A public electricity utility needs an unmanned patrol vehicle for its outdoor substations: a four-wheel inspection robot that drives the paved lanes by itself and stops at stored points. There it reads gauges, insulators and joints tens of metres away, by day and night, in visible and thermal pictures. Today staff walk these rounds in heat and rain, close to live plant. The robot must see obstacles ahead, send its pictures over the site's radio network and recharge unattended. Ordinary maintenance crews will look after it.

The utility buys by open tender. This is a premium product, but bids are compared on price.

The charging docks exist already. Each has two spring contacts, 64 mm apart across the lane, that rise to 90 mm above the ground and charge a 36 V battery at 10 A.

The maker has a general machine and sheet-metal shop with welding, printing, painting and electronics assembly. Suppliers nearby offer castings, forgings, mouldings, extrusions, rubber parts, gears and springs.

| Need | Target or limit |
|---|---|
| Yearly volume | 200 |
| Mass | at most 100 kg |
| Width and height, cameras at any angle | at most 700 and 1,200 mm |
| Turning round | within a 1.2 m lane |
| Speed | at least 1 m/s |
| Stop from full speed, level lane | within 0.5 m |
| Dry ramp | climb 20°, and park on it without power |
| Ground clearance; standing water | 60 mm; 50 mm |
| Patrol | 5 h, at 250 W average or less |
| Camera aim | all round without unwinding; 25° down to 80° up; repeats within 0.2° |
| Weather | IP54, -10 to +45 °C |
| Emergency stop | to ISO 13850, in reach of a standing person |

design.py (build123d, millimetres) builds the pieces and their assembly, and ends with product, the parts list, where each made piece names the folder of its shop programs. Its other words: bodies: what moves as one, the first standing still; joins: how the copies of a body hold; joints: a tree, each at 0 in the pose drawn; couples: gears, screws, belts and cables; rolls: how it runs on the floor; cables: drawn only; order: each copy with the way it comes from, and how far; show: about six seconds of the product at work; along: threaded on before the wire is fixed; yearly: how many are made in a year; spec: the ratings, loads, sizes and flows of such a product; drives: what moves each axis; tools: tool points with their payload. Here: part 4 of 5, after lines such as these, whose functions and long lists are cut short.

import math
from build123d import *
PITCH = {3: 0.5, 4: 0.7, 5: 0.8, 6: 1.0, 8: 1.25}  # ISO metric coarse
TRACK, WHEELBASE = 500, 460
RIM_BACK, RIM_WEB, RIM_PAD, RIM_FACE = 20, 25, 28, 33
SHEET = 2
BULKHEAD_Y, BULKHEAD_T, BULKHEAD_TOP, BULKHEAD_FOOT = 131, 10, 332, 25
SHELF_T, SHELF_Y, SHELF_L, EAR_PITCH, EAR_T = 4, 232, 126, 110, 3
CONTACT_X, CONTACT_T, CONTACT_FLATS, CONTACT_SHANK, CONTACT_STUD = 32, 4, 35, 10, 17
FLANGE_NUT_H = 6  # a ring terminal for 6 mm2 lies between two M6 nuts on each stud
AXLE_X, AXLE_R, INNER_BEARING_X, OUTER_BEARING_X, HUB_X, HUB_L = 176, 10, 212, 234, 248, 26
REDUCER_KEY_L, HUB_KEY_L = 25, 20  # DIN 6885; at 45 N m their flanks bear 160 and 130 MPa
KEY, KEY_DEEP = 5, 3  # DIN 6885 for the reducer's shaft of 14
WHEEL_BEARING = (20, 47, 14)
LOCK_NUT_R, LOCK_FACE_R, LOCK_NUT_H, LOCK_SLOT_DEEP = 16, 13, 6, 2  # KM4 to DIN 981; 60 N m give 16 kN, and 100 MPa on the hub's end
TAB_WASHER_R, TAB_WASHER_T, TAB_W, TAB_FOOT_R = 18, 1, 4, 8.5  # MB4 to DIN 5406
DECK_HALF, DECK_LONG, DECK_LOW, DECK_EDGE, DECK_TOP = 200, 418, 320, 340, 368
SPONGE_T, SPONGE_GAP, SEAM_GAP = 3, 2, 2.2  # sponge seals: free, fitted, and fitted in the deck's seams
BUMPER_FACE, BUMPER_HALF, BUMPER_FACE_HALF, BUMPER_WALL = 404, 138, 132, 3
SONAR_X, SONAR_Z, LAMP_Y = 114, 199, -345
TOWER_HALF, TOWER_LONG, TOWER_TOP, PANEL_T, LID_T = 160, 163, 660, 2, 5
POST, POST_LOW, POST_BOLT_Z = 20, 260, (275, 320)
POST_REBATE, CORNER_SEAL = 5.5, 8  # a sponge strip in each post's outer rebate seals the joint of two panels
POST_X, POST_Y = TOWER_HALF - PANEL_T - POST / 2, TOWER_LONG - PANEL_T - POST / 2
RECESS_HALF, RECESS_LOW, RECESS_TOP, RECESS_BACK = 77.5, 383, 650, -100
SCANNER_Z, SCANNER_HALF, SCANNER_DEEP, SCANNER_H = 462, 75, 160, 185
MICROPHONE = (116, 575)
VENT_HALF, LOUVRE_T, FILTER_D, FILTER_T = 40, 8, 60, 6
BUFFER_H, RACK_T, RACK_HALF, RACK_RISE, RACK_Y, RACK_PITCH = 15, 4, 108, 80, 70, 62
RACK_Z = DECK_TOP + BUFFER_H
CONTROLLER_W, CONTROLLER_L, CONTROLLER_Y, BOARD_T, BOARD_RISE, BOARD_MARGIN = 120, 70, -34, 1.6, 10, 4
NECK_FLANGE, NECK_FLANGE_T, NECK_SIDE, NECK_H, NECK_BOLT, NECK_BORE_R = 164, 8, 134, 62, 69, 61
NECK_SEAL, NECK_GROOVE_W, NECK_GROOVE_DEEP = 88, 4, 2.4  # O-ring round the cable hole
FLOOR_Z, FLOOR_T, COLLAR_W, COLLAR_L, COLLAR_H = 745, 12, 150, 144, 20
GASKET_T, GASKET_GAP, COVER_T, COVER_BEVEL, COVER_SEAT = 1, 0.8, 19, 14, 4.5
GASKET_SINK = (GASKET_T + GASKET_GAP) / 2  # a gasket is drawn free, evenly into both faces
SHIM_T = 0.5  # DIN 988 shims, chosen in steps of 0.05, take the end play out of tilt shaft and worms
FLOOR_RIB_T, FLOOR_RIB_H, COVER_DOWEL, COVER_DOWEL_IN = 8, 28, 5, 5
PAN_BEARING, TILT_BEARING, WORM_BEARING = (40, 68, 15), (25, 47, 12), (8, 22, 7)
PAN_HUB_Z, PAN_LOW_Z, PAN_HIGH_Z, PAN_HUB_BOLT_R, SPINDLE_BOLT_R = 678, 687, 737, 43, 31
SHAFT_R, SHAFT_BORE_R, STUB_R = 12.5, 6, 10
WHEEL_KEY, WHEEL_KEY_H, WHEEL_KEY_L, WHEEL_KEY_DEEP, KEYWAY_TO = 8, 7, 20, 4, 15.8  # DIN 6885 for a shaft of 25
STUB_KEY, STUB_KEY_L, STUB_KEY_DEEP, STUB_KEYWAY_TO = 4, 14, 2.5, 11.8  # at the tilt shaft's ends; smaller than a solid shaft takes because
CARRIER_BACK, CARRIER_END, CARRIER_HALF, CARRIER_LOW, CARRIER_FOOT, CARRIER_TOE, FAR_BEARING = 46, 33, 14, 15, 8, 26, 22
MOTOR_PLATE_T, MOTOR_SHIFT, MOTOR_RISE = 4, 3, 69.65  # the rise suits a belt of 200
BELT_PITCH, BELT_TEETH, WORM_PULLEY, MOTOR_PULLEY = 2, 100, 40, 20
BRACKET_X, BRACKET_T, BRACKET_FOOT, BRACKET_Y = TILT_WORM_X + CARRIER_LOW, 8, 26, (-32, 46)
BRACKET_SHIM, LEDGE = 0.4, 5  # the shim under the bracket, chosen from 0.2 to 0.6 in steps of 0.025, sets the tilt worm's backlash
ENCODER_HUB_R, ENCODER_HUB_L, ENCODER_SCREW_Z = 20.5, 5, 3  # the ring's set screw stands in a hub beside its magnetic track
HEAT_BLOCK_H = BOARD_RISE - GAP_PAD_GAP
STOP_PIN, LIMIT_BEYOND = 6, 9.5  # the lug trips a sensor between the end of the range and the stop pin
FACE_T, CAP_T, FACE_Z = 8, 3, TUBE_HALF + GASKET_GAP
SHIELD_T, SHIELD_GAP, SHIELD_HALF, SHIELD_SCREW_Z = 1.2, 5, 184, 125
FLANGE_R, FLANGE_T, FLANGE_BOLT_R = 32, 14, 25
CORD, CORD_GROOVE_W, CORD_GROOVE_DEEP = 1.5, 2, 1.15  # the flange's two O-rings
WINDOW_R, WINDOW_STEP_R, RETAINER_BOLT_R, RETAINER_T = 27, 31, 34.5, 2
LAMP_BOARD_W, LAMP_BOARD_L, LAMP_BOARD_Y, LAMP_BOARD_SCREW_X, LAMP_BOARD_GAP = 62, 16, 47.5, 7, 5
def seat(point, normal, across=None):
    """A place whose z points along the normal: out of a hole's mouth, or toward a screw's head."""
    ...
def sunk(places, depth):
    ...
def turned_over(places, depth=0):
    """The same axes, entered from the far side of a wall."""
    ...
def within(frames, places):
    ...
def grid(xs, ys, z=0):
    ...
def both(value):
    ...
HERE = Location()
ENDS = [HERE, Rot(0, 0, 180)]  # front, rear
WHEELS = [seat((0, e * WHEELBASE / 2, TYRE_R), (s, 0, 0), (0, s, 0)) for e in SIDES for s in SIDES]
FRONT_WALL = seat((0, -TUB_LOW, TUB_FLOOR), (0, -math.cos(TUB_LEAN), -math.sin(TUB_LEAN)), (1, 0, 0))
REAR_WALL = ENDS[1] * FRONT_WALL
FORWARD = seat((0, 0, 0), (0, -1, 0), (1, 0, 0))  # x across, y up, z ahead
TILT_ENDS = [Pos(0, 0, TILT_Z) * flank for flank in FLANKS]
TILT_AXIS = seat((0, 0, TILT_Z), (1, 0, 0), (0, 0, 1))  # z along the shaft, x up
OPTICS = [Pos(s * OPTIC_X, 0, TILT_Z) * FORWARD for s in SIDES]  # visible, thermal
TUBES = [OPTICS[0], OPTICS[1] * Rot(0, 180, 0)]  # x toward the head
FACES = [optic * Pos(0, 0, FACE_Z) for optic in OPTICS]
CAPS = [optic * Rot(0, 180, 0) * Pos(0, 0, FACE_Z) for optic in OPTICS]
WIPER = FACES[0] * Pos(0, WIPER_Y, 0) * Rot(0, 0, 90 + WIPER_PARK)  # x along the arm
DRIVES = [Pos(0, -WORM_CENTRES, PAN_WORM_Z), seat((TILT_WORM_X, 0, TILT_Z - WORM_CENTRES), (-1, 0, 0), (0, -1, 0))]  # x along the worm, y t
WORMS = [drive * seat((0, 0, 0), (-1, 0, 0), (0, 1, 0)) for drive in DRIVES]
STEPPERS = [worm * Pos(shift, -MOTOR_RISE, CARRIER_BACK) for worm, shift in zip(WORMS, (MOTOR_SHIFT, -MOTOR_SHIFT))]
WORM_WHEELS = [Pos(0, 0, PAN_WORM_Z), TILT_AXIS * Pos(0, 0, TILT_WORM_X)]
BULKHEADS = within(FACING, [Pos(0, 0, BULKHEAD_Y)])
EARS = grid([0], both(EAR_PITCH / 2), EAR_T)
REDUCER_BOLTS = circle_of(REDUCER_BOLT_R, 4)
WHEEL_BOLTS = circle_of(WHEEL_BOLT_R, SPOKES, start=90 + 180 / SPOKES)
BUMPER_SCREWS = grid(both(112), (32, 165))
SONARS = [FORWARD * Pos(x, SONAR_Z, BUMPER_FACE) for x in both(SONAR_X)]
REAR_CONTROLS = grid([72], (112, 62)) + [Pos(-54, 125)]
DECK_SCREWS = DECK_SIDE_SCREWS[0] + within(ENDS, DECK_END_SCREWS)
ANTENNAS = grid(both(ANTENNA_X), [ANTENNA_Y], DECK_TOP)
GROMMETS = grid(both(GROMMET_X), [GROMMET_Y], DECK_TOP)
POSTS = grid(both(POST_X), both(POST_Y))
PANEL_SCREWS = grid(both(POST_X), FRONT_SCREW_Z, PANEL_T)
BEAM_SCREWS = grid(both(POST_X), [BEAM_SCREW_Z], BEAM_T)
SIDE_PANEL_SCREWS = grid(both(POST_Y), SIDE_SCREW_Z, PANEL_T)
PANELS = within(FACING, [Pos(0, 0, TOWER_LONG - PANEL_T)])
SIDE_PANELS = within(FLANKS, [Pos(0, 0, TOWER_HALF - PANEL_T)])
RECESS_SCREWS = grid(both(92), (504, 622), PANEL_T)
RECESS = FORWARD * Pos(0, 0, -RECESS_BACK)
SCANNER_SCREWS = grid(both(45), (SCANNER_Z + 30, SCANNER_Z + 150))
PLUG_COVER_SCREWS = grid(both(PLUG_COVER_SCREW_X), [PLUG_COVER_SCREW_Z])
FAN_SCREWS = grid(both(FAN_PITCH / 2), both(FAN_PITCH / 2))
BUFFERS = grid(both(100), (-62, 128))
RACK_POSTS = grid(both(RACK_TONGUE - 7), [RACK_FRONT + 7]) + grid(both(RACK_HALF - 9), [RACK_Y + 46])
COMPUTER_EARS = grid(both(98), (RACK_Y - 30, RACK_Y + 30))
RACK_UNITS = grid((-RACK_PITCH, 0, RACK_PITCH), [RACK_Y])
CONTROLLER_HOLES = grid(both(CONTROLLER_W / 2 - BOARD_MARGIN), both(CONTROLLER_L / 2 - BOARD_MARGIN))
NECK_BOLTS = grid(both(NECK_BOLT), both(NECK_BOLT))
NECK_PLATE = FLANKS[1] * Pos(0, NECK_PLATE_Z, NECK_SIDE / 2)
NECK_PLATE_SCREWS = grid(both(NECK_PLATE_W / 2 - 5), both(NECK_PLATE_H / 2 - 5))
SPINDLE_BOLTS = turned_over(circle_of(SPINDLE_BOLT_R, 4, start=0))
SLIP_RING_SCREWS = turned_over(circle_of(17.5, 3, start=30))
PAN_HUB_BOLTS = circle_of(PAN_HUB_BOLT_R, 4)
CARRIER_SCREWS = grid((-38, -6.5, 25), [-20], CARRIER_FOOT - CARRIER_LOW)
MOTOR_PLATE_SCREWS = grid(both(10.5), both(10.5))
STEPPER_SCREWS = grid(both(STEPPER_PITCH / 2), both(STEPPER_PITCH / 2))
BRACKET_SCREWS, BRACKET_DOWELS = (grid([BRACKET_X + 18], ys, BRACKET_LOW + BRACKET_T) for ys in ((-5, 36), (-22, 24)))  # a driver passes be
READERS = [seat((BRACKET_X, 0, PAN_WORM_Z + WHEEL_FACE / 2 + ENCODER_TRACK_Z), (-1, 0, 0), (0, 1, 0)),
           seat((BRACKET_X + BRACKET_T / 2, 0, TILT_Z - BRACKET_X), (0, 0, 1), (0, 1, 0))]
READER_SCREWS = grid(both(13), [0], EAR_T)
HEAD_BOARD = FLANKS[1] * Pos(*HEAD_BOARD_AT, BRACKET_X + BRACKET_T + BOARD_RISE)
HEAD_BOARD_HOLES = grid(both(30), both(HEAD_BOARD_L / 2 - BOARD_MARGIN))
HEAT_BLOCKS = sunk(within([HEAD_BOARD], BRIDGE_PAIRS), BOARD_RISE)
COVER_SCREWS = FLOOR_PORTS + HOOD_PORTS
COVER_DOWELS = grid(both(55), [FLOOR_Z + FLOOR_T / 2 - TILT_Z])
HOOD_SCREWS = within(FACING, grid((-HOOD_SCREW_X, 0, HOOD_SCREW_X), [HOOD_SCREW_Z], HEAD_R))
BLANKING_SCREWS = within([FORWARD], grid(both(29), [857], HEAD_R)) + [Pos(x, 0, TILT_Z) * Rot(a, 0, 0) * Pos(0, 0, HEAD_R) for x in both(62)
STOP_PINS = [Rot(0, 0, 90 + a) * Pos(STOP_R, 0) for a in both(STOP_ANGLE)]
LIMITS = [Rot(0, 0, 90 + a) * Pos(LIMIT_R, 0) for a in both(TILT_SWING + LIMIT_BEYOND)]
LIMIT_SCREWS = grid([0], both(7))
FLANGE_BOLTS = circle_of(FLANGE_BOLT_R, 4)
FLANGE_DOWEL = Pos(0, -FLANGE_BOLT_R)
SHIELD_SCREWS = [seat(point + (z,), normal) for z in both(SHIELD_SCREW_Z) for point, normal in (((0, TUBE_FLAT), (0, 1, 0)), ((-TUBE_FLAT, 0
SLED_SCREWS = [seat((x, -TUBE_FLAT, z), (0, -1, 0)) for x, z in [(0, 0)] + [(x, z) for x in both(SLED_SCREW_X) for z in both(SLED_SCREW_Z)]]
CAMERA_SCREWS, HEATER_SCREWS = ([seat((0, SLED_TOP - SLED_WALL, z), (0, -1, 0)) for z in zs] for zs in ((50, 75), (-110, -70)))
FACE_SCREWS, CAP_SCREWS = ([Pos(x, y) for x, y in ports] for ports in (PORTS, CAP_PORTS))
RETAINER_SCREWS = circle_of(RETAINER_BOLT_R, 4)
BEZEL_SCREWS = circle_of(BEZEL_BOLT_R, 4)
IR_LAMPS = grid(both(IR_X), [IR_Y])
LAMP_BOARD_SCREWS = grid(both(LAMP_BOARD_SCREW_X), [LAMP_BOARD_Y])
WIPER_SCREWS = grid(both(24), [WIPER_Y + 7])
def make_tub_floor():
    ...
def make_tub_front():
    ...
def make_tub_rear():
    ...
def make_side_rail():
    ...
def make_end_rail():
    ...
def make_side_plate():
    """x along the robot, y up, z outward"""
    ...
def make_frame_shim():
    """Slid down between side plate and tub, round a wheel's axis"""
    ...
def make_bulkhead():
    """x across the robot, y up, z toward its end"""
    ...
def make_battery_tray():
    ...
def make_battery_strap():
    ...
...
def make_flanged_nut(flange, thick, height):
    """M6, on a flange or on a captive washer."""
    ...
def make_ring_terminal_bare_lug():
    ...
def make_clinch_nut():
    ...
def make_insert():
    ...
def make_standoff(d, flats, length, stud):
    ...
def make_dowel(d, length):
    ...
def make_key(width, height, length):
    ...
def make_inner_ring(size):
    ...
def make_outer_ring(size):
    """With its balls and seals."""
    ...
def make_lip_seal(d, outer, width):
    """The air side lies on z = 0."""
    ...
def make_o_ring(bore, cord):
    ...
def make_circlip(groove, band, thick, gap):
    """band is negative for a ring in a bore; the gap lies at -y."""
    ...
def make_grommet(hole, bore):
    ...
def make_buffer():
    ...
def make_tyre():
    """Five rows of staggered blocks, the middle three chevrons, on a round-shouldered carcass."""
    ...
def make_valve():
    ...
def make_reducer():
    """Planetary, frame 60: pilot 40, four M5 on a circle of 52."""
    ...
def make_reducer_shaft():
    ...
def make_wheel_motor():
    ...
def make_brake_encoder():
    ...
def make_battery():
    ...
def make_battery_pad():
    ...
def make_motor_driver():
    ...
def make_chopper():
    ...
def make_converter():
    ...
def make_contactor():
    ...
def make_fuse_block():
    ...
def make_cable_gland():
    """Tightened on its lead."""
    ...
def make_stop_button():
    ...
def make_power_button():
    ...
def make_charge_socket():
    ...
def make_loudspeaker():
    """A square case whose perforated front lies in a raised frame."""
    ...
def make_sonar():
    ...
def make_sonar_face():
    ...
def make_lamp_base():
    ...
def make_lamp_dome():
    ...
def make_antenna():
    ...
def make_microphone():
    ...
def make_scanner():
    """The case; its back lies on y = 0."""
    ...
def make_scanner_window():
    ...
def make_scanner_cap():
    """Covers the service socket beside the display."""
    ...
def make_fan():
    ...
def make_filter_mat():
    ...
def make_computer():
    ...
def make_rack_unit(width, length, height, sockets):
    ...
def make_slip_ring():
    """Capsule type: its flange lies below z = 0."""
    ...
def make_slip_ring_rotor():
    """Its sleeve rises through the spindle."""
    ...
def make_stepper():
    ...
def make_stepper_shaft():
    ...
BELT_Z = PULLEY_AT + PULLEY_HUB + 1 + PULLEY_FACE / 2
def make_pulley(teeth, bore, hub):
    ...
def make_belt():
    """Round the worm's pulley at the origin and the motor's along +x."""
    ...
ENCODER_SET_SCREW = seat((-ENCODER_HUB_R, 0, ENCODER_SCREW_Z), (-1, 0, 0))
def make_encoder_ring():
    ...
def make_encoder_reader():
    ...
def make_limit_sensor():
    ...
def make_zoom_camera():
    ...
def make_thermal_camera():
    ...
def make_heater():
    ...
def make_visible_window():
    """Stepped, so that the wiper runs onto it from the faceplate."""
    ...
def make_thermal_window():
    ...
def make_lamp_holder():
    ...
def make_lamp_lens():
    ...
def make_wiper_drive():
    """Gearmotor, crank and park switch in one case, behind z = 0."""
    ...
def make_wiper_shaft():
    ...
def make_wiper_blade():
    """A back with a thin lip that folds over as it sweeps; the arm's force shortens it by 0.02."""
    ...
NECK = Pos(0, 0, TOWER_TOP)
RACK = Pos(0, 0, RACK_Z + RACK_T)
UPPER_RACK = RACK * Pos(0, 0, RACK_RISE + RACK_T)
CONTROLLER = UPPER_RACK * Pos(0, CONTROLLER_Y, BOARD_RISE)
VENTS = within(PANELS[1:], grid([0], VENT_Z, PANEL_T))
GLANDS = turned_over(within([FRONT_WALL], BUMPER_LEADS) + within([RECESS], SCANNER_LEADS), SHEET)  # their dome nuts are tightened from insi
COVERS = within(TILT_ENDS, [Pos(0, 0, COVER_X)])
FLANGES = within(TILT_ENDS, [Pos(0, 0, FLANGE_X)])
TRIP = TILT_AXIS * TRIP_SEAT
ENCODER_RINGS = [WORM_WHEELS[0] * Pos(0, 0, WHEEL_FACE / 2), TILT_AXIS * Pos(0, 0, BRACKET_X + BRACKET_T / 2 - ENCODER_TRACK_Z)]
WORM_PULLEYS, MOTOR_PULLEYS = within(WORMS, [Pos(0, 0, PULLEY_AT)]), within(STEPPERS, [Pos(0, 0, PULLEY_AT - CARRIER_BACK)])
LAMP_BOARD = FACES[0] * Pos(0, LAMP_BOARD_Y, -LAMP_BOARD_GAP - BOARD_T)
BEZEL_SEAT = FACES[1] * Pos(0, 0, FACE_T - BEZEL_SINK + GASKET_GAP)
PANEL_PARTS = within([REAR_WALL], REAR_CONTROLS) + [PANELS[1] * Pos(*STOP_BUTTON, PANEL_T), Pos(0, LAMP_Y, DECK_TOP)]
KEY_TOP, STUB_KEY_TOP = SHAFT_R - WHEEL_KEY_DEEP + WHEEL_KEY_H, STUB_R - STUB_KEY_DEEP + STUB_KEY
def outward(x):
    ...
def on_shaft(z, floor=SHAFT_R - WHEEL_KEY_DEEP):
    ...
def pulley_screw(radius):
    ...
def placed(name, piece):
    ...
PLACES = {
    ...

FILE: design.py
    "Hub key": within(WHEELS, [seat((0, AXLE_R - 3.5, AXLE_KEY_X), (0, 1, 0), (0, 0, 1))]),
    "Hub": outward(HUB_X),
    "Tab washer": outward(HUB_X + HUB_L),
    "Axle nut": outward(HUB_X + HUB_L + TAB_WASHER_T),
    "Rim": outward(TRACK / 2),
    "Tyre": outward(TRACK / 2),
    "Valve": within(outward(TRACK / 2), [VALVE]),
    "Wheel bolt": within(outward(TRACK / 2 + RIM_PAD), WHEEL_BOLTS),
    "Hub cap": outward(TRACK / 2 + RIM_PAD),
    # bumper, rear controls and deck
    "Bumper": [FRONT_WALL],
    "Bumper insert": turned_over(within([FRONT_WALL], BUMPER_SCREWS)),
    "Bumper screw": turned_over(within([FRONT_WALL], BUMPER_SCREWS), SHEET),
    "Sonar": SONARS,
    "Sonar face": SONARS,
    "Sonar nut": turned_over(within(SONARS, [Rot(0, 0, 30)]), BUMPER_WALL),
    "Panel nut": turned_over(PANEL_PARTS, SHEET),
    "Panel O-ring": sunk(PANEL_PARTS, -0.6),
    "Cable gland": GLANDS,
    "Gland O-ring": sunk(GLANDS, -0.6),
    "Gland nut": turned_over(GLANDS, SHEET),
    "Stop ring": PANEL_PARTS[3:4],
    "Stop button": PANEL_PARTS[3:4],
    "Power button": [REAR_WALL * REAR_CONTROLS[0]],
    "Charge socket": [REAR_WALL * REAR_CONTROLS[1]],
    "Loudspeaker": [REAR_WALL * REAR_CONTROLS[2]],
    "Deck middle": [HERE],
    "Deck front": [HERE],
    "Deck rear": ENDS[1:],
    "Seam rib": ENDS,
    "Deck seal": ENDS,
    "Deck end seal": ENDS,
    "Seam seal": ENDS,
    "Deck screw": DECK_SCREWS,
    "Deck grommet": GROMMETS,
    "Lamp base": [Pos(0, LAMP_Y, DECK_TOP)],
    "Lamp dome": [Pos(0, LAMP_Y, DECK_TOP)],
    "Antenna": ANTENNAS,
    "Antenna O-ring": sunk(ANTENNAS, -0.6),
    "Antenna nut": turned_over(ANTENNAS, SHEET),
    # tower
    "Post": POSTS,
    "Post screw": within(BULKHEADS, grid(both(POST_X), POST_BOLT_Z, BULKHEAD_T + POST)),
    "Deck beam": PANELS,
    "Beam screw": within(PANELS, BEAM_SCREWS),
    "Buffer": sunk(BUFFERS, -DECK_TOP),
    "Buffer foot screw": turned_over(BUFFERS, SHEET - DECK_TOP),
    "Buffer screw": sunk(BUFFERS, -RACK_Z - RACK_T),
    "Electronics tray": [RACK],
    "Radio shelf": [UPPER_RACK],
    "Rack post": within([RACK], RACK_POSTS),
    "Computer": [RACK],
    "Network switch": [UPPER_RACK * RACK_UNITS[0]],
    "Inertial unit": [UPPER_RACK * RACK_UNITS[1]],
    "Radio": [UPPER_RACK * RACK_UNITS[2]],
    "Rack screw": within([RACK], sunk(COMPUTER_EARS, -EAR_T)) + within([UPPER_RACK], RACK_POSTS + within(RACK_UNITS, EARS)),
    "Controller board": [CONTROLLER],
    "Board standoff": sunk(within([CONTROLLER], CONTROLLER_HOLES) + within([HEAD_BOARD], HEAD_BOARD_HOLES), BOARD_RISE),
    "Board screw": sunk(within([CONTROLLER], CONTROLLER_HOLES) + within([HEAD_BOARD], HEAD_BOARD_HOLES), -BOARD_T),
    "Tower gasket": [Pos(0, 0, DECK_TOP)],
    "Corner seal": [post * Rot(0, 0, turn) * Pos(POST / 2 - POST_REBATE, POST / 2 - POST_REBATE) for post, turn in zip(POSTS, (180, 90, 270, 0))],
    "Front panel": PANELS[:1],
    "Rear panel": PANELS[1:],
    "Side panel": SIDE_PANELS,
    "Panel screw": within(PANELS, PANEL_SCREWS) + within(SIDE_PANELS[1:], SIDE_PANEL_SCREWS),
    "Thumb screw": within(SIDE_PANELS[:1], SIDE_PANEL_SCREWS),
    "Scanner bracket": [HERE],
    "Recess floor": [HERE],
    "Bracket nut": turned_over(within(PANELS[:1], RECESS_SCREWS), PANEL_T + SHEET) + turned_over(within([RECESS], PLUG_COVER_SCREWS), SHEET),
    "Recess screw": within(PANELS[:1], RECESS_SCREWS),
    "Scanner": [Pos(0, RECESS_BACK, SCANNER_Z)],
    "Scanner window": [Pos(0, RECESS_BACK, SCANNER_Z)],
    "Scanner cap": [Pos(0, RECESS_BACK, SCANNER_Z)],
    "Scanner screw": turned_over(within([RECESS], SCANNER_SCREWS), SHEET),
    "Plug cover": [RECESS],
    "Plug cover screw": sunk(within([RECESS], PLUG_COVER_SCREWS), -3),
    "Microphone": [PANELS[0] * Pos(*MICROPHONE, PANEL_T)],
    "Vent cover": sunk(VENTS, -GASKET_GAP),
    "Vent gasket": sunk(VENTS, GASKET_SINK - GASKET_GAP),
    "Filter mat": VENTS,
    "Fan": sunk(VENTS[:1], PANEL_T + 15),
    "Fan screw": within(sunk(VENTS, -GASKET_GAP - FILTER_T - LOUVRE_T), FAN_SCREWS),
    "Vent nut": turned_over(within(VENTS[1:], FAN_SCREWS), PANEL_T),
    "Lid": [NECK],
    "Lid seal": within([NECK], ENDS),
    "Lid gasket": [NECK * Pos(0, 0, -LID_T - SPONGE_T)],
    "Lid screw": within([NECK], POSTS),
    # neck and pan axis
    "Neck": [NECK],
    "Neck plate": [NECK * NECK_PLATE],
    "Neck plate screw": within([NECK * NECK_PLATE], sunk(NECK_PLATE_SCREWS, -SHEET)),
    "Neck bolt": within([NECK], sunk(NECK_BOLTS, -NECK_FLANGE_T)),
    "Neck O-ring": [NECK * Pos(0, 0, 1.2)],
    "Neck nut": turned_over(within([NECK], NECK_BOLTS), LID_T),
    "Spindle": [NECK],
    "Spindle screw": within([NECK], SPINDLE_BOLTS),
    "Slip ring": [NECK * Pos(0, 0, SPINDLE_LOW)],
    "Slip ring rotor": [NECK * Pos(0, 0, SPINDLE_LOW)],
    "Slip ring screw": within([NECK], sunk(SLIP_RING_SCREWS, SPINDLE_LOW - 2.5)),
    "Pan hub": [Pos(0, 0, PAN_HUB_Z)],
    "Pan seal": [Pos(0, 0, PAN_HUB_Z + 0.5)],
    "Pan bearing outer ring": [Pos(0, 0, z) for z in (PAN_LOW_Z, PAN_HIGH_Z)],
    "Pan bearing inner ring": [Pos(0, 0, z) for z in (PAN_LOW_Z, PAN_HIGH_Z)],
    "Pan hub spacer": [Pos(0, 0, PAN_LOW_Z + PAN_BEARING[2])],
    "Spindle spacer": [Pos(0, 0, PAN_LOW_Z + PAN_BEARING[2])],
    "Head floor": [Pos(0, 0, FLOOR_Z)],
    "Pan hub screw": sunk(PAN_HUB_BOLTS, 5.5 - FLOOR_Z - FLOOR_T),
    "Spindle nut": [NECK * Pos(0, 0, SPINDLE_NUT)],
    # worm drives: pan first, then tilt
    "Worm wheel": WORM_WHEELS,
    "Wheel key": within(WORM_WHEELS, [on_shaft(WHEEL_KEY_Z)]),
    "Wheel set screw": within(WORM_WHEELS, sunk([WHEEL_SET_SCREW], WHEEL_HUB_R - KEY_TOP - 6)),
    "Encoder ring": ENCODER_RINGS,
    "Encoder set screw": within(ENCODER_RINGS, sunk([ENCODER_SET_SCREW], ENCODER_HUB_R - SHAFT_R - 8)),
    "Encoder reader": READERS,
    "Reader screw": within(READERS, READER_SCREWS),
    "Worm carrier": DRIVES,
    "Carrier screw": within(DRIVES, CARRIER_SCREWS),
    "Worm": WORMS,
    "Worm bearing outer ring": within(WORMS, [Pos(0, 0, z) for z in (-FAR_BEARING - WORM_BEARING[2], NEAR_BEARING)]),
    "Worm bearing inner ring": within(WORMS, [Pos(0, 0, z) for z in (-FAR_BEARING - WORM_BEARING[2], NEAR_BEARING)]),
    "Worm shim": sunk(WORMS, SHIM_T - CARRIER_BACK),
    "Motor plate": [WORMS[0] * Pos(0, 0, CARRIER_BACK + MOTOR_PLATE_T) * Rot(180, 0, 0), WORMS[1] * Pos(0, 0, CARRIER_BACK) * Rot(0, 0, 180)],
    "Motor plate screw": within(WORMS, sunk(MOTOR_PLATE_SCREWS, -CARRIER_BACK - MOTOR_PLATE_T)),
    "Stepper": STEPPERS,
    "Stepper shaft": STEPPERS,
    "Stepper screw": sunk(within(STEPPERS, STEPPER_SCREWS), -MOTOR_PLATE_T),
    "Worm pulley": WORM_PULLEYS,
    "Motor pulley": MOTOR_PULLEYS,
    "Pulley set screw": within(WORM_PULLEYS, [pulley_screw(3.5 + 5)]) + within(MOTOR_PULLEYS, [pulley_screw(2.675 + 5)]),
    "Belt": [worm * Pos(0, 0, BELT_Z) * Rot(0, 0, math.degrees(math.atan2(-MOTOR_RISE, x))) for worm, x in zip(WORMS, (MOTOR_SHIFT, -MOTOR_SHIFT))],
    "Bracket shim": [HERE],
    "Gear bracket": [HERE],
    "Gear bracket screw": BRACKET_SCREWS,
    "Gear bracket dowel": sunk(BRACKET_DOWELS, BRACKET_T + BRACKET_SHIM + 7),
    "Heat block": HEAT_BLOCKS,
    "Heat block screw": turned_over(HEAT_BLOCKS, BRACKET_T),
    "Gap pad": sunk(HEAT_BLOCKS, -HEAT_BLOCK_H),
    "Head board": [HEAD_BOARD],
    # hood and tilt axis
    "Hood": TILT_ENDS[1:],
    "Hood screw": HOOD_SCREWS,
    "Blanking screw": BLANKING_SCREWS,
    "Head gasket": sunk(COVERS, GASKET_SINK),
    "Cover dowel": turned_over(within(COVERS, COVER_DOWELS), -COVER_DOWEL_IN),
    "Side cover": COVERS,
    "Cover screw": within(COVERS, sunk(COVER_SCREWS, -COVER_SEAT)),
    "Tilt bearing outer ring": sunk(COVERS, SHIM_T),
    "Tilt bearing inner ring": sunk(COVERS, SHIM_T),
    "Tilt seal": turned_over(COVERS, -COVER_T - 0.5),
    "Stop pin": sunk(within(COVERS[1:], STOP_PINS), 8),
    "Limit sensor": turned_over(within(COVERS[1:], LIMITS)),
    "Limit screw": turned_over(within(within(COVERS[1:], LIMITS), LIMIT_SCREWS), 4),
    "Tilt shaft": [TILT_AXIS],
    "Shaft circlip": sunk(COVERS, SHIM_T + 1.2),
    "Shaft shim": sunk(COVERS, SHIM_T - TILT_BEARING[2]),
    "Trip ring": [TRIP],
    "Trip set screw": [TRIP * TRIP_SET_SCREW],
    "Flange key": [TILT_AXIS * on_shaft(z, STUB_R - STUB_KEY_DEEP) for z in both(FLANGE_KEY_X)],
    "Tilt flange": FLANGES,
    "Flange screw": within(FLANGES, turned_over(FLANGE_BOLTS, -6)),
    "Flange dowel": within(FLANGES, [FLANGE_DOWEL * Pos(0, 0, FLANGE_T - 8)]),
    "Flange set screw": within(FLANGES, [screw * Pos(0, 0, tip + 20 - FLANGE_R) for screw, tip in zip(FLANGE_SET_SCREWS, (STUB_KEY_TOP, STUB_R - FLANGE_PIN_DEEP - 0.35))]),
    "Shaft O-ring": sunk(FLANGES, -SHAFT_SEAL_Z),
    "Spigot O-ring": sunk(FLANGES, -SPIGOT_SEAL_Z),
    # camera housings: visible first, then thermal
    "Camera tube": TUBES,
    "Sunshield": TUBES,
    "Shield spacer": within(TUBES, SHIELD_SCREWS),
    "Shield screw": within(TUBES, sunk(SHIELD_SCREWS, -SHIELD_GAP - SHIELD_T)),
    "Sled": OPTICS,
    "Sled screw": within(OPTICS, SLED_SCREWS),
    "Zoom camera": OPTICS[:1],
    "Thermal camera": OPTICS[1:],
    "Heater": OPTICS,
    "Camera screw": within(OPTICS, CAMERA_SCREWS + HEATER_SCREWS),
    "Housing gasket": sunk(FACES + CAPS, GASKET_SINK),
    "Rear cap": CAPS,
    "Cap screw": within(CAPS, sunk(CAP_SCREWS, -CAP_T)),
    "Visible faceplate": FACES[:1],
    "Thermal faceplate": FACES[1:],
    "Faceplate screw": within(FACES, sunk(FACE_SCREWS, 3 - FACE_T)),
    "Visible window": FACES[:1],
    "Window O-ring": [FACES[0] * Pos(0, 0, 3.4)],
    "Window retainer": turned_over(FACES[:1]),
    "Retainer screw": turned_over(within(FACES[:1], RETAINER_SCREWS), RETAINER_T),
    "Thermal window": [BEZEL_SEAT],
    "Bezel gasket": sunk([BEZEL_SEAT], GASKET_SINK),
    "Bezel": [BEZEL_SEAT],
    "Bezel screw": turned_over(within(FACES[1:], BEZEL_SCREWS)),
    "Lamp holder": within(FACES[:1], IR_LAMPS),
    "Lamp lens": within(FACES[:1], IR_LAMPS),
    "Lamp board": [LAMP_BOARD],
    "Lamp heat sink": [LAMP_BOARD * Pos(0, 0, BOARD_T)],
    "Lamp board screw": turned_over(within(FACES[:1], LAMP_BOARD_SCREWS), LAMP_BOARD_GAP + BOARD_T),
    "Wiper drive": FACES[:1],
    "Wiper shaft": [WIPER],
    "Wiper O-ring": [WIPER * Pos(0, 0, 1)],
    "Wiper drive screw": turned_over(within(FACES[:1], WIPER_SCREWS), 4),
    "Wiper hub": [WIPER],
    "Wiper arm": [WIPER],
    "Blade holder": [WIPER],
    "Wiper arm screw": within([WIPER], LEAF_SCREWS),
    "Wiper set screw": [WIPER * Pos(0, 0, HUB_LOW) * WIPER_SET_SCREW],
    "Wiper blade": [WIPER],
}

if __name__ == "__main__":
    assembly = Compound(children=[
        *placed("Tub floor", make_tub_floor()),  # Tub floor
        *placed("Tub front", make_tub_front()),  # Tub front
        *placed("Tub rear", make_tub_rear()),  # Tub rear
        *placed("Side rail", make_side_rail()),  # Side rail
        *placed("End rail", make_end_rail()),  # End rail
        *placed("Side plate", make_side_plate()),  # Side plate
        *placed("Bulkhead", make_bulkhead()),  # Bulkhead
        *placed("Frame dowel", make_dowel(6, 16)),  # Frame dowel
        *placed("Frame screw", make_countersunk_screw(6, 20)),  # Frame screw

        *placed("Frame shim", make_frame_shim()),  # Frame shim
        *placed("Battery tray", make_battery_tray()),  # Battery tray
        *placed("Tray screw", make_button_screw(5, 12)),  # Tray screw
        *placed("Tray nut", make_clinch_nut()),  # Tray nut
        *placed("Battery", make_battery()),  # Battery
        *placed("Battery strap", make_battery_strap()),  # Battery strap
        *placed("Strap screw", make_button_screw(4, 8)),  # Strap screw
        *placed("Battery pad", make_battery_pad()),  # Battery pad
        *placed("Drive shelf", make_drive_shelf()),  # Drive shelf
        *placed("Shelf screw", make_button_screw(4, 10)),  # Shelf screw
        *placed("Motor driver", make_motor_driver()),  # Motor driver
        *placed("Converter 24 V", make_converter()),  # Converter 24 V
        *placed("Converter 12 V", make_converter()),  # Converter 12 V
        *placed("Contactor", make_contactor()),  # Contactor
        *placed("Fuse block", make_fuse_block()),  # Fuse block
        *placed("Unit screw", make_button_screw(4, 8)),  # Unit screw
        *placed("Brake chopper", make_chopper()),  # Brake chopper
        *placed("Chopper screw", make_button_screw(4, 8)),  # Chopper screw
        *placed("Charge block", make_charge_block()),  # Charge block
        *placed("Charge contact", make_charge_contact()),  # Charge contact
        *placed("Charge gasket", make_charge_gasket()),  # Charge gasket
        *placed("Contact O-ring", make_o_ring(CONTACT_SHANK, 1.5)),  # Contact O-ring
        *placed("Charge block screw", make_button_screw(4, 12)),  # Charge block screw
        *placed("Contact nut", make_flanged_nut(14.2, 1.1, FLANGE_NUT_H)),  # Contact nut
        *placed("Contact lug", make_ring_terminal_bare_lug()),  # Contact lug
        *placed("Lug nut", make_flanged_nut(12, 1.2, 6.5)),  # Lug nut
        *placed("Wheel reducer", make_reducer()),  # Wheel reducer
        *placed("Wheel motor", make_wheel_motor()),  # Wheel motor
        *placed("Wheel brake and encoder", make_brake_encoder()),  # Wheel brake and encoder
        *placed("Reducer shaft", make_reducer_shaft()),  # Reducer shaft
        *placed("Reducer key", make_key(KEY, KEY, REDUCER_KEY_L)),  # Reducer key
        *placed("Reducer screw", make_cap_screw(5, 12)),  # Reducer screw
        *placed("Wheel housing", make_wheel_housing()),  # Wheel housing
        *placed("Housing O-ring", make_o_ring(102, 2)),  # Housing O-ring
        *placed("Housing screw", make_cap_screw(8, 20)),  # Housing screw
        *placed("Wheel bearing outer ring", make_outer_ring(WHEEL_BEARING)),  # Wheel bearing outer ring
        *placed("Wheel bearing inner ring", make_inner_ring(WHEEL_BEARING)),  # Wheel bearing inner ring
        *placed("Housing spacer", make_housing_spacer()),  # Housing spacer
        *placed("Axle spacer", make_axle_spacer()),  # Axle spacer
        *placed("Housing circlip", make_circlip(49.5, -4.4, 1.75, 7.3)),  # Housing circlip
        *placed("Wheel seal", make_lip_seal(30, 47, 7)),  # Wheel seal
        *placed("Axle", make_axle()),  # Axle
        *placed("Hub key", make_key(6, 6, HUB_KEY_L)),  # Hub key
        *placed("Hub", make_hub()),  # Hub
        *placed("Tab washer", make_tab_washer()),  # Tab washer
        *placed("Axle nut", make_lock_nut()),  # Axle nut
        *placed("Rim", make_rim()),  # Rim
        *placed("Tyre", make_tyre()),  # Tyre
        *placed("Valve", make_valve()),  # Valve
        *placed("Wheel bolt", make_button_screw(8, 16)),  # Wheel bolt
        *placed("Hub cap", make_hub_cap()),  # Hub cap
        *placed("Bumper", make_bumper()),  # Bumper
        *placed("Bumper insert", make_insert()),  # Bumper insert
        *placed("Bumper screw", make_button_screw(4, 8)),  # Bumper screw
        *placed("Sonar", make_sonar()),  # Sonar
        *placed("Sonar face", make_sonar_face()),  # Sonar face
        *placed("Sonar nut", make_nut(18, 22, 5)),  # Sonar nut
        *placed("Panel nut", make_nut(22, 27, 5)),  # Panel nut
        *placed("Panel O-ring", make_o_ring(22, 1.5)),  # Panel O-ring
        *placed("Cable gland", make_cable_gland()),  # Cable gland
        *placed("Gland O-ring", make_o_ring(12, 1.5)),  # Gland O-ring
        *placed("Gland nut", make_nut(12, 17, 5)),  # Gland nut
        *placed("Stop ring", make_ring(31, 60, 0.5, 0.05)),  # Stop ring
        *placed("Stop button", make_stop_button()),  # Stop button
        *placed("Power button", make_power_button()),  # Power button
        *placed("Charge socket", make_charge_socket()),  # Charge socket
        *placed("Loudspeaker", make_loudspeaker()),  # Loudspeaker
        *placed("Deck middle", make_deck_middle()),  # Deck middle
        *placed("Deck front", make_deck_front()),  # Deck front
        *placed("Deck rear", make_deck_rear()),  # Deck rear
        *placed("Seam rib", make_seam_rib()),  # Seam rib
        *placed("Deck seal", make_deck_seal()),  # Deck seal
        *placed("Deck end seal", make_deck_end_seal()),  # Deck end seal
        *placed("Seam seal", make_seam_seal()),  # Seam seal
        *placed("Deck screw", make_button_screw(4, 10)),  # Deck screw
        *placed("Deck grommet", make_grommet(40, 32)),  # Deck grommet
        *placed("Lamp base", make_lamp_base()),  # Lamp base
        *placed("Lamp dome", make_lamp_dome()),  # Lamp dome
        *placed("Antenna", make_antenna()),  # Antenna
        *placed("Antenna O-ring", make_o_ring(12, 1.5)),  # Antenna O-ring
        *placed("Antenna nut", make_nut(12, 15, 3)),  # Antenna nut
        *placed("Post", make_post()),  # Post
        *placed("Post screw", make_cap_screw(5, 30)),  # Post screw
        *placed("Deck beam", make_deck_beam()),  # Deck beam
        *placed("Beam screw", make_countersunk_screw(4, 12)),  # Beam screw
        *placed("Buffer", make_buffer()),  # Buffer
        *placed("Buffer foot screw", make_button_screw(4, 6)),  # Buffer foot screw
        *placed("Buffer screw", make_button_screw(4, 8)),  # Buffer screw
        *placed("Electronics tray", make_electronics_tray()),  # Electronics tray
        *placed("Radio shelf", make_radio_shelf()),  # Radio shelf
        *placed("Rack post", make_standoff(4, 7, RACK_RISE, 6)),  # Rack post
        *placed("Computer", make_computer()),  # Computer
        *placed("Network switch", make_rack_unit(56, 96, 26, 6)),  # Network switch
        *placed("Inertial unit", make_rack_unit(46, 50, 24, 1)),  # Inertial unit
        *placed("Radio", make_rack_unit(60, 96, 24, 3)),  # Radio
        *placed("Rack screw", make_button_screw(4, 8)),  # Rack screw
        *placed("Controller board", make_controller_board()),  # Controller board
        *placed("Board standoff", make_standoff(3, 5.5, BOARD_RISE, 6)),  # Board standoff
        *placed("Board screw", make_button_screw(3, 6)),  # Board screw
        *placed("Tower gasket", make_tower_gasket()),  # Tower gasket
        *placed("Corner seal", make_corner_seal()),  # Corner seal
        *placed("Front panel", make_front_panel()),  # Front panel
        *placed("Rear panel", make_rear_panel()),  # Rear panel
        *placed("Side panel", make_side_panel()),  # Side panel
        *placed("Panel screw", make_button_screw(4, 10)),  # Panel screw
        *placed("Thumb screw", make_thumb_screw()),  # Thumb screw
        *placed("Scanner bracket", make_scanner_bracket()),  # Scanner bracket
        *placed("Recess floor", make_recess_floor()),  # Recess floor
        *placed("Bracket nut", make_clinch_nut()),  # Bracket nut
        *placed("Recess screw", make_button_screw(4, 8)),  # Recess screw
        *placed("Scanner", make_scanner()),  # Scanner
        *placed("Scanner window", make_scanner_window()),  # Scanner window
        *placed("Scanner cap", make_scanner_cap()),  # Scanner cap
        *placed("Scanner screw", make_cap_screw(6, 10)),  # Scanner screw
        *placed("Plug cover", make_plug_cover()),  # Plug cover
        *placed("Plug cover screw", make_cap_screw(4, 10)),  # Plug cover screw
        *placed("Microphone", make_microphone()),  # Microphone
        *placed("Vent cover", make_vent_cover()),  # Vent cover
        *placed("Vent gasket", make_vent_gasket()),  # Vent gasket
        *placed("Filter mat", make_filter_mat()),  # Filter mat
        *placed("Fan", make_fan()),  # Fan
        *placed("Fan screw", make_button_screw(4, 25)),  # Fan screw
        *placed("Vent nut", make_nut(4, 7, 3.2)),  # Vent nut
        *placed("Lid", make_lid()),  # Lid
        *placed("Lid seal", make_lid_seal()),  # Lid seal
        *placed("Lid gasket", make_lid_gasket()),  # Lid gasket
        *placed("Lid screw", make_cap_screw(6, 16)),  # Lid screw
        *placed("Neck", make_neck()),  # Neck
        *placed("Neck plate", make_neck_plate()),  # Neck plate
        *placed("Neck plate screw", make_button_screw(3, 6)),  # Neck plate screw
        *placed("Neck bolt", make_cap_screw(8, 25)),  # Neck bolt
        *placed("Neck O-ring", make_o_ring(NECK_SEAL, 3)),  # Neck O-ring
        *placed("Neck nut", make_nut(8, 13, 6.8, 2.4)),  # Neck nut
        *placed("Spindle", make_spindle()),  # Spindle
        *placed("Spindle screw", make_countersunk_screw(5, 16)),  # Spindle screw
        *placed("Slip ring", make_slip_ring()),  # Slip ring
        *placed("Slip ring rotor", make_slip_ring_rotor()),  # Slip ring rotor
        *placed("Slip ring screw", make_button_screw(3, 8)),  # Slip ring screw
        *placed("Pan hub", make_pan_hub()),  # Pan hub
        *placed("Pan seal", make_lip_seal(45, 62, 8)),  # Pan seal
        *placed("Pan bearing outer ring", make_outer_ring(PAN_BEARING)),  # Pan bearing outer ring
        *placed("Pan bearing inner ring", make_inner_ring(PAN_BEARING)),  # Pan bearing inner ring
        *placed("Pan hub spacer", make_pan_hub_spacer()),  # Pan hub spacer
        *placed("Spindle spacer", make_spindle_spacer()),  # Spindle spacer
        *placed("Head floor", make_head_floor()),  # Head floor
        *placed("Pan hub screw", make_cap_screw(5, 16)),  # Pan hub screw
        *placed("Spindle nut", make_ring_nut()),  # Spindle nut
        *placed("Worm wheel", make_worm_wheel()),  # Worm wheel
        *placed("Wheel key", make_key(WHEEL_KEY, WHEEL_KEY_H, WHEEL_KEY_L)),  # Wheel key
        *placed("Wheel set screw", make_set_screw(4, 6)),  # Wheel set screw
        *placed("Encoder ring", make_encoder_ring()),  # Encoder ring
        *placed("Encoder set screw", make_set_screw(3, 8)),  # Encoder set screw
        *placed("Encoder reader", make_encoder_reader()),  # Encoder reader
        *placed("Reader screw", make_button_screw(3, 8)),  # Reader screw
        *placed("Worm carrier", make_worm_carrier()),  # Worm carrier
        *placed("Carrier screw", make_washer_screw(5, 16)),  # Carrier screw
        *placed("Worm", make_worm()),  # Worm
        *placed("Worm bearing outer ring", make_outer_ring(WORM_BEARING)),  # Worm bearing outer ring
        *placed("Worm bearing inner ring", make_inner_ring(WORM_BEARING)),  # Worm bearing inner ring
        *placed("Worm shim", make_ring(16, 21.9, SHIM_T, 0.05)),  # Worm shim
        *placed("Motor plate", make_motor_plate()),  # Motor plate
        *placed("Motor plate screw", make_cap_screw(3, 10)),  # Motor plate screw
        *placed("Stepper", make_stepper()),  # Stepper
        *placed("Stepper shaft", make_stepper_shaft()),  # Stepper shaft
        *placed("Stepper screw", make_cap_screw(4, 10)),  # Stepper screw
        *placed("Worm pulley", make_pulley(WORM_PULLEY, 8, 18)),  # Worm pulley
        *placed("Motor pulley", make_pulley(MOTOR_PULLEY, 6.35, 16)),  # Motor pulley
        *placed("Pulley set screw", make_set_screw(3, 5)),  # Pulley set screw
        *placed("Belt", make_belt()),  # Belt
        *placed("Bracket shim", make_bracket_shim()),  # Bracket shim
        *placed("Gear bracket", make_gear_bracket()),  # Gear bracket
        *placed("Gear bracket screw", make_washer_screw(5, 16)),  # Gear bracket screw
        *placed("Gear bracket dowel", make_dowel(4, 14)),  # Gear bracket dowel
        *placed("Heat block", make_heat_block()),  # Heat block
        *placed("Heat block screw", make_cap_screw(3, 14)),  # Heat block screw
        *placed("Gap pad", make_gap_pad()),  # Gap pad
        *placed("Head board", make_head_board()),  # Head board
        *placed("Hood", make_hood()),  # Hood
        *placed("Hood screw", make_button_screw(3, 10)),  # Hood screw
        *placed("Blanking screw", make_button_screw(3, 4)),  # Blanking screw
        *placed("Head gasket", make_head_gasket()),  # Head gasket
        *placed("Cover dowel", make_dowel(COVER_DOWEL, 16)),  # Cover dowel
        *placed("Side cover", make_side_cover()),  # Side cover
        *placed("Cover screw", make_cap_screw(4, 16)),  # Cover screw
        *placed("Tilt bearing outer ring", make_outer_ring(TILT_BEARING)),  # Tilt bearing outer ring
        *placed("Tilt bearing inner ring", make_inner_ring(TILT_BEARING)),  # Tilt bearing inner ring
        *placed("Tilt seal", make_lip_seal(25, 40, 7)),  # Tilt seal
        *placed("Stop pin", make_dowel(STOP_PIN, 16)),  # Stop pin
        *placed("Limit sensor", make_limit_sensor()),  # Limit sensor
        *placed("Limit screw", make_button_screw(3, 10)),  # Limit screw
        *placed("Tilt shaft", make_tilt_shaft()),  # Tilt shaft
        *placed("Shaft circlip", make_circlip(23.9, 3, 1.2, 4.2)),  # Shaft circlip
        *placed("Shaft shim", make_ring(37, 46.9, SHIM_T, 0.05)),  # Shaft shim
        *placed("Trip ring", make_trip_ring()),  # Trip ring
        *placed("Trip set screw", make_set_screw(4, 10)),  # Trip set screw
        *placed("Flange key", make_key(STUB_KEY, STUB_KEY, STUB_KEY_L)),  # Flange key
        *placed("Tilt flange", make_tilt_flange()),  # Tilt flange
        *placed("Flange screw", make_cap_screw(5, 16)),  # Flange screw
        *placed("Flange dowel", make_dowel(4, 14)),  # Flange dowel
        *placed("Flange set screw", make_set_screw(5, 20)),  # Flange set screw
        *placed("Shaft O-ring", make_o_ring(25, CORD)),  # Shaft O-ring
        *placed("Spigot O-ring", make_o_ring(27.5, CORD)),  # Spigot O-ring
        *placed("Camera tube", make_camera_tube()),  # Camera tube
        *placed("Sunshield", make_sunshield()),  # Sunshield
        *placed("Shield spacer", make_ring(4.3, 8, SHIELD_GAP)),  # Shield spacer
        *placed("Shield screw", make_button_screw(4, 12)),  # Shield screw
        *placed("Sled", make_sled()),  # Sled
        *placed("Sled screw", make_button_screw(3, 6)),  # Sled screw
        *placed("Zoom camera", make_zoom_camera()),  # Zoom camera
        *placed("Thermal camera", make_thermal_camera()),  # Thermal camera
        *placed("Heater", make_heater()),  # Heater
        *placed("Camera screw", make_cap_screw(4, 8)),  # Camera screw
        *placed("Housing gasket", make_housing_gasket()),  # Housing gasket
        *placed("Rear cap", make_rear_cap()),  # Rear cap
        *placed("Cap screw", make_button_screw(3, 10)),  # Cap screw
        *placed("Visible faceplate", make_visible_faceplate()),  # Visible faceplate
        *placed("Thermal faceplate", make_thermal_faceplate()),  # Thermal faceplate
        *placed("Faceplate screw", make_cap_screw(3, 12)),  # Faceplate screw
        *placed("Visible window", make_visible_window()),  # Visible window
        *placed("Window O-ring", make_o_ring(54, 1.5)),  # Window O-ring
        *placed("Window retainer", make_window_retainer()),  # Window retainer
        *placed("Retainer screw", make_button_screw(3, 6)),  # Retainer screw
        *placed("Thermal window", make_thermal_window()),  # Thermal window
        *placed("Bezel gasket", make_bezel_gasket()),  # Bezel gasket
        *placed("Bezel", make_bezel()),  # Bezel
        *placed("Bezel screw", make_button_screw(3, 8)),  # Bezel screw
        *placed("Lamp holder", make_lamp_holder()),  # Lamp holder
        *placed("Lamp lens", make_lamp_lens()),  # Lamp lens
        *placed("Lamp board", make_lamp_board()),  # Lamp board
        *placed("Lamp heat sink", make_lamp_heat_sink()),  # Lamp heat sink
        *placed("Lamp board screw", make_button_screw(3, 10)),  # Lamp board screw
        *placed("Wiper drive", make_wiper_drive()),  # Wiper drive
        *placed("Wiper shaft", make_wiper_shaft()),  # Wiper shaft
        *placed("Wiper O-ring", make_o_ring(5, 1.5)),  # Wiper O-ring
        *placed("Wiper drive screw", make_button_screw(3, 8)),  # Wiper drive screw
        *placed("Wiper hub", make_wiper_hub()),  # Wiper hub
        *placed("Wiper arm", make_wiper_arm()),  # Wiper arm
        *placed("Blade holder", make_blade_holder()),  # Blade holder
        *placed("Wiper arm screw", make_button_screw(3, 4)),  # Wiper arm screw
        *placed("Wiper set screw", make_set_screw(3, 4)),  # Wiper set screw
        *placed("Wiper blade", make_wiper_blade()),  # Wiper blade
    ])


# ---------------------------------------------------------------- the product

ALU, ALU_SHEET, NYLON, EPDM = "aluminium 6061-T6", "aluminium 5052-H32", "PA12", "rubber EPDM"
STEEL_303, STEEL_304, ALLOY_STEEL = "stainless steel 303", "stainless steel 304", "alloy steel 42CrMo4"
BLUE, WHITE, HEAD_GREY, LIGHT_GREY = "#24408f paint", "#eef0f2 paint", "#e2e3e0 paint", "#d3d2cf paint"
BARE, STAINLESS, DARK_STEEL, BLACK, RUBBER = "aluminium", "stainless steel", "blackened stainless steel", "black plastic", "black rubber"
GEARMOTOR = "brushless servo gearmotor 36 V 200 W 0.64 N m 3000 rpm, planetary gearbox 40:1, spring brake 0.7 N m 24 V 8 W, 2500 line encoder"
STEPPER = "hybrid stepper motor, 57 mm frame with M4 holes, 41 long, 24 V 2 A, 0.55 N m"
WORM_WHEEL = "throated worm wheel DIN 3975, module 1.5, 40 teeth, for one right-hand start, CuSn12, finished bore 25 H7 with keyway 8 JS9 to DIN 6885 and an M4 hole over it"
SCANNER = "outdoor laser scanner 190 degrees, 80 m, 24 V 22 W"
SLIP_RING = "capsule slip ring 22 mm, 12 ways: 2 x 5 A, a CAN pair and two 100 Mbit Ethernet links"
WIPER_DRIVE = "wiper gear motor 12 V 3 W, 90 degree sweep, 0.3 N m, with park switch"
TYRE, BEARING_6008 = "tubeless pneumatic tyre 330 x 80 for a 9 inch rim, block tread, 100 kg", "ball bearing 6008-2RS, 40 x 68 x 15"
SONAR, LAMP = "ultrasonic range sensor M18 barrel, 24 V, IP67", "LED signal lamp 50 mm dome, 24 V 1 W, IP65"
IR_LENS = "LED lens 30 degrees in a sealed holder of 18"
WASHER_SCREW = "socket cap screw M5 x 16 with a captive washer 10 x 1, ISO 10644"


def made(folder, material, finish, **more):
    return {"folder": folder, "material": material, "finish": finish, **more}


def unit(bought, material, finish, grams, **more):
    return {"bought": bought, "material": material, "finish": finish, "grams": grams, **more}


def thread(male, d, pitch, start, end):
    return {"male": male, "d": d, "pitch": pitch, "from": list(start), "to": list(end)}


def tapped(places, d, depth):
    return [thread(False, d, PITCH[d], place.position, (place * Pos(0, 0, -depth)).position) for place in places]


def barrel(length, d=22, pitch=1.5):
    return [thread(True, d, pitch, (0, 0, 0), (0, 0, -length))]


def stud(d, length, height):
    return barrel(length, d, PITCH[d]) + tapped([Pos(0, 0, height)], d, 2 * d)


PIECES = {
    "Tub floor": made("tub_floor", ALU_SHEET, BLUE),
    "Tub front": made("tub_front", ALU_SHEET, BLUE),
    "Tub rear": made("tub_rear", ALU_SHEET, BLUE),
    "Side rail": made("side_rail", ALU, BLUE),
    "End rail": made("end_rail", ALU, BLUE),
    "Side plate": made("side_plate", ALU, BARE),
    "Bulkhead": made("bulkhead", ALU, BARE),
    "Frame dowel": {"bought": "ISO2338 6x16"},
    "Frame screw": {"bought": "ISO10642 M6x20", "finish": STAINLESS},
    "Frame shim": made("frame_shim", ALU_SHEET, BARE),
    "Battery tray": made("battery_tray", ALU_SHEET, BARE),
    "Tray screw": {"bought": "ISO7380 M5x12", "finish": STAINLESS},
    "Tray nut": {"bought": "CLINCH M4"},
    "Battery": unit("battery pack LiFePO4 36 V 50 Ah with protection circuit, balancing, thermistor and a 100 W heating film that takes the charging current until the cells are at 5 degrees C", "ABS V0", "dark grey plastic", 17000),
    "Battery strap": made("battery_strap", ALU_SHEET, BARE),
    "Strap screw": {"bought": "ISO7380 M4x8", "finish": STAINLESS},
    "Battery pad": unit("self-adhesive EPDM sponge strip 20 x 5, cut to 40", "foam", RUBBER, 1),
    "Drive shelf": made("drive_shelf", ALU_SHEET, BARE),
    "Shelf screw": {"bought": "ISO7380 M4x10", "finish": STAINLESS},
    "Motor driver": unit("brushless servo driver 24-48 V, 10 A, 20 A peak, CAN, safe torque off, brake switch on a 24 V input of its own", "aluminium", "black anodised aluminium", 220),
    "Converter 24 V": unit("isolated DC/DC converter 36 V to 24 V 200 W", "aluminium", BARE, 260),
    "Converter 12 V": unit("isolated DC/DC converter 36 V to 12 V 50 W", "aluminium", BARE, 220),
    "Contactor": unit("DC contactor 48 V 100 A, coil 24 V 2 W, with a mirror contact", "PA6-GF30 V0", BLACK, 190),
    "Fuse block": unit("fuse block 58 V with main switch relay, 60 A main fuse, branch fuses and diode-blocked charging inputs", "PA6-GF30 V0", BLACK, 170),
    "Unit screw": {"bought": "ISO7380 M4x8", "finish": STAINLESS},
    "Brake chopper": unit("brake chopper with its resistor for a 36 V bus, switches in at 46 V, 50 W, 800 W peak", "aluminium", BARE, 180),
    "Chopper screw": {"bought": "ISO7380 M4x8", "finish": STAINLESS},
    "Charge block": made("charge_block", "phenolic laminate", BLACK),
    "Charge contact": made("charge_contact", "brass C360", "nickel", threads=[thread(True, 6, 1, (0, 0, CONTACT_RELIEF[0][1]), (0, 0, CONTACT_END))]),
    "Charge gasket": made("charge_gasket", EPDM, RUBBER),
    "Contact O-ring": {"bought": "ORING 10x1.5"},
    "Charge block screw": {"bought": "ISO7380 M4x12", "finish": STAINLESS},
    "Contact nut": unit("flange nut M6, smooth, brass, nickel plated, DIN 6923", "brass", "nickel", 4, threads=[thread(False, 6, 1, (0, 0, 0), (0, 0, FLANGE_NUT_H))]),
    "Contact lug": unit("bare ring terminal 6 mm2, M6", "copper, tinned", "tin", 2.1),
    "Lug nut": unit("hexagon nut M6 with a captive conical spring washer of 12", STEEL_304, STAINLESS, 3.3, threads=[thread(False, 6, 1, (0, 0, 1.3), (0, 0, 6.5))]),
    "Wheel reducer": unit(GEARMOTOR, "steel", "bright steel", 850, threads=tapped(REDUCER_BOLTS, 5, 10)),
    "Wheel motor": unit(GEARMOTOR, "aluminium", "black paint", 750),
    "Wheel brake and encoder": unit(GEARMOTOR, "aluminium", "dark grey paint", 330),
    "Reducer shaft": unit(GEARMOTOR, "steel", "ground steel", 50),
    "Reducer key": {"bought": "parallel key DIN6885 A 5 x 5 x 25, steel C45", "finish": "bright steel"},
    "Reducer screw": {"bought": "ISO4762 M5x12", "finish": STAINLESS},
    "Wheel housing": made("wheel_housing", ALU, BARE),
    "Housing O-ring": {"bought": "ORING 102x2"},
    "Housing screw": {"bought": "ISO4762 M8x20", "finish": STAINLESS},
    "Wheel bearing outer ring": {"bought": "BEARING 6204"},
    "Wheel bearing inner ring": {"bought": "BEARING 6204"},
    "Housing spacer": made("housing_spacer", ALU, BARE),
    "Axle spacer": made("axle_spacer", ALU, BARE),
    "Housing circlip": unit("bore circlip DIN 472 47 x 1.75, groove 49.5 x 1.85", "spring steel", "blackened steel", 6.5, flexible=True),
    "Wheel seal": unit("rotary shaft seal 30 x 47 x 7, type AS, nbr", "rubber NBR", RUBBER, 16),
    "Axle": made("axle", ALLOY_STEEL, "blackened steel", threads=[thread(True, 2 * AXLE_R, 1, (0, 0, AXLE_NUT - 0.5), (0, 0, AXLE_L))]),
    "Hub key": {"bought": "parallel key DIN6885 A 6 x 6 x 20, steel C45", "finish": "bright steel"},
    "Hub": made("hub", ALLOY_STEEL, "zinc steel"),
    "Tab washer": unit("tab washer MB4, DIN 5406, 20 x 36 x 1", "steel", "zinc steel", 3.5),
    "Axle nut": unit("slotted lock nut KM4, DIN 981, M20x1, 32 x 6", "steel", "zinc steel", 19, threads=[thread(False, 2 * AXLE_R, 1, (0, 0, 0), (0, 0, LOCK_NUT_H))]),
    "Rim": made("rim", "aluminium A356", "polished aluminium"),
    "Tyre": unit(TYRE, "rubber NR", RUBBER, 1000),
    "Valve": unit("snap-in tyre valve TR412", "rubber EPDM", RUBBER, 7),
    "Wheel bolt": {"bought": "ISO7380 M8x16", "finish": STAINLESS},
    "Hub cap": made("hub_cap", ALU, "polished aluminium"),
    "Bumper": made("bumper", "ABS", LIGHT_GREY),
    "Bumper insert": {"bought": "INSERT M4x6"},
    "Bumper screw": {"bought": "ISO7380 M4x8", "finish": STAINLESS},
    "Sonar": unit(SONAR, "PBT-GF30", BLACK, 35, threads=barrel(24, 18, 1)),
    "Sonar face": unit(SONAR, "aluminium", WHITE, 2),
    "Sonar nut": unit("panel nut M18x1, 22 across flats x 5", "PA6", BLACK, 1, threads=[thread(False, 18, 1, (0, 0, 0), (0, 0, 5))]),
    "Panel nut": unit("panel nut M22x1.5, 27 across flats x 5", "PA6", BLACK, 2, threads=[thread(False, 22, 1.5, (0, 0, 0), (0, 0, 5))]),
    "Panel O-ring": {"bought": "ORING 22x1.5"},
    "Cable gland": unit("flanged cable gland M12x1.5 with an O-ring groove, for leads of 3 to 6, IP68", "PA6", BLACK, 4, threads=barrel(8, 12)),
    "Gland O-ring": {"bought": "ORING 12x1.5"},
    "Gland nut": unit("panel nut M12x1.5, 17 across flats x 5", "PA6", BLACK, 1, threads=[thread(False, 12, 1.5, (0, 0, 0), (0, 0, 5))]),
    "Stop ring": unit("self-adhesive yellow ring 60 x 31 x 0.5 for an emergency stop button", "PC", "#f2c414 plastic", 1.2),
    "Stop button": unit("emergency stop button M22 barrel, 40 mm mushroom, 2 NC 24 V 3 A, IP65", "PA6", "red plastic", 55, threads=barrel(42)),
    "Power button": unit("latching push button M22 barrel, 36 V 3 A, IP65", "stainless steel 304", STAINLESS, 30, threads=barrel(32)),
    "Charge socket": unit("two-pole charging socket M22 barrel, 48 V 15 A, with cap", "PA6", BLACK, 25, threads=barrel(20)),
    "Loudspeaker": unit("weatherproof surface loudspeaker 110 square, 8 ohm 5 W, M22 barrel, IP65", "ABS", BLACK, 180, threads=barrel(16)),
    "Deck middle": made("deck_middle", ALU_SHEET, WHITE),
    "Deck front": made("deck_front", ALU_SHEET, WHITE),
    "Deck rear": made("deck_rear", ALU_SHEET, WHITE),
    "Seam rib": made("seam_rib", "ABS", WHITE),
    "Deck seal": unit("self-adhesive EPDM sponge strip 15 x 5, cut to length", "foam", RUBBER, 4),
    "Deck end seal": unit("self-adhesive EPDM sponge strip 15 x 5, mitred", "foam", RUBBER, 9),
    "Seam seal": unit("self-adhesive EPDM sponge strip 2 x 3, cut to length", "foam", RUBBER, 1),
    "Deck screw": {"bought": "ISO7380 M4x10", "finish": DARK_STEEL},
    "Deck grommet": unit("rubber grommet 40 x 32 for a 2 mm panel", "rubber", RUBBER, 7, flexible=True),
    "Lamp base": unit(LAMP, "PC", BLACK, 35, threads=barrel(16)),
    "Lamp dome": unit(LAMP, "PC", "#bccbc8 plastic", 15),
    "Antenna": unit("whip antenna 2.4 / 5.8 GHz with M12 panel base", "stainless steel 304", BLACK, 40, threads=barrel(14, 12, 1)),
    "Antenna O-ring": {"bought": "ORING 12x1.5"},
    "Antenna nut": unit("panel nut M12x1, 15 across flats x 3", "brass", "nickel", 2, threads=[thread(False, 12, 1, (0, 0, 0), (0, 0, 3))]),
    "Post": made("post", ALU, BARE),
    "Post screw": {"bought": "ISO4762 M5x30", "finish": STAINLESS},
    "Deck beam": made("deck_beam", ALU_SHEET, BARE),
    "Beam screw": {"bought": "ISO10642 M4x12", "finish": STAINLESS},
    "Buffer": unit("rubber buffer 15 x 15 with two M4 steel inserts", "rubber", RUBBER, 7, threads=tapped([Pos(0, 0, BUFFER_H), Rot(180, 0, 0)], 4, 6)),
    "Buffer foot screw": {"bought": "ISO7380 M4x6", "finish": STAINLESS},
    "Buffer screw": {"bought": "ISO7380 M4x8", "finish": STAINLESS},
    "Electronics tray": made("electronics_tray", ALU_SHEET, BARE),
    "Radio shelf": made("radio_shelf", ALU_SHEET, BARE),
    "Rack post": unit("male-female hexagon standoff M4 x 80 + 6, 7 across flats, aluminium", "aluminium", BARE, 9, threads=stud(4, 6, RACK_RISE)),
    "Computer": unit("passively cooled industrial computer 15-36 V 25 W, two D-sub serial ports, Ethernet, audio input and output", "aluminium", "dark grey paint", 1000),
    "Network switch": unit("Ethernet switch, five ports, one with passive power over Ethernet, 12 V 3 W", "steel", "dark grey paint", 170),
    "Inertial unit": unit("inertial measuring unit RS-422, 12 V 1 W", "aluminium", "orange paint", 70),
    "Radio": unit("802.11n wireless bridge, 12 V 6 W", "aluminium", BARE, 180),
    "Rack screw": {"bought": "ISO7380 M4x8", "finish": STAINLESS},
    "Controller board": made("controller_board", "FR4", "green"),
    "Board standoff": unit("brass circuit board pillar M3, 10 high, with a stud of 6", "brass", "brass", 2.2, threads=stud(3, 6, BOARD_RISE)),
    "Board screw": {"bought": "ISO7380 M3x6", "finish": STAINLESS},
    "Tower gasket": made("tower_gasket", "foam", "#e6e7e8 rubber"),
    "Corner seal": unit("self-adhesive EPDM sponge strip 8 x 8, cut to length", "foam", "#e6e7e8 rubber", 3),
    "Front panel": made("front_panel", ALU_SHEET, WHITE),
    "Rear panel": made("rear_panel", ALU_SHEET, WHITE),
    "Side panel": made("side_panel", ALU_SHEET, WHITE),
    "Panel screw": {"bought": "ISO7380 M4x10", "finish": DARK_STEEL},
    "Thumb screw": unit("thumb screw M4 x 12 with a plastic knob of 16", "PA6", BLACK, 4, threads=[thread(True, 4, 0.7, (0, 0, 0), (0, 0, -12))]),
    "Scanner bracket": made("scanner_bracket", ALU_SHEET, WHITE),
    "Recess floor": made("recess_floor", ALU_SHEET, WHITE),
    "Bracket nut": {"bought": "CLINCH M4"},
    "Recess screw": {"bought": "ISO7380 M4x8", "finish": STAINLESS},
    "Scanner": unit(SCANNER, "aluminium", LIGHT_GREY, 3300, threads=tapped(turned_over(within([FORWARD * Pos(0, -SCANNER_Z)], SCANNER_SCREWS)), 6, 10)),
    "Scanner window": unit(SCANNER, "PC", "#0b0b0e plastic", 395),
    "Scanner cap": unit(SCANNER, "PA6", BLACK, 5),
    "Scanner screw": {"bought": "ISO4762 M6x10", "finish": STAINLESS},
    "Plug cover": made("plug_cover", "ABS", LIGHT_GREY),
    "Plug cover screw": {"bought": "ISO4762 M4x10", "finish": DARK_STEEL},
    "Microphone": unit("sealed electret microphone, 6 mm", "aluminium", "grey plastic", 1),
    "Vent cover": made("vent_cover", NYLON, BLACK),
    "Vent gasket": made("vent_gasket", EPDM, RUBBER),
    "Filter mat": unit("nonwoven filter mat, class G4, for IP54 filter fans, disc of 60", "felt", "white plastic", 1),
    "Fan": unit("fan 60 x 15, 24 V 1.5 W, with M4 inserts", "PBT-GF30", BLACK, 40, threads=tapped(sunk(FAN_SCREWS, -15), 4, 15)),
    "Fan screw": {"bought": "ISO7380 M4x25", "finish": DARK_STEEL},
    "Vent nut": {"bought": "ISO4032 M4"},
    "Lid": made("lid", ALU, WHITE),
    "Lid seal": unit("self-adhesive EPDM sponge strip 5 x 3, cut to length", "foam", "#e6e7e8 rubber", 1),
    "Lid gasket": made("lid_gasket", "foam", "#e6e7e8 rubber"),
    "Lid screw": {"bought": "ISO4762 M6x16", "finish": DARK_STEEL},
    "Neck": made("neck", ALU, HEAD_GREY),
    "Neck plate": made("neck_plate", ALU_SHEET, HEAD_GREY),
    "Neck plate screw": {"bought": "ISO7380 M3x6", "finish": DARK_STEEL},
    "Neck bolt": {"bought": "ISO4762 M8x25", "finish": DARK_STEEL},
    "Neck O-ring": {"bought": "ORING 88x3"},
    "Neck nut": {"bought": "ISO7040 M8"},
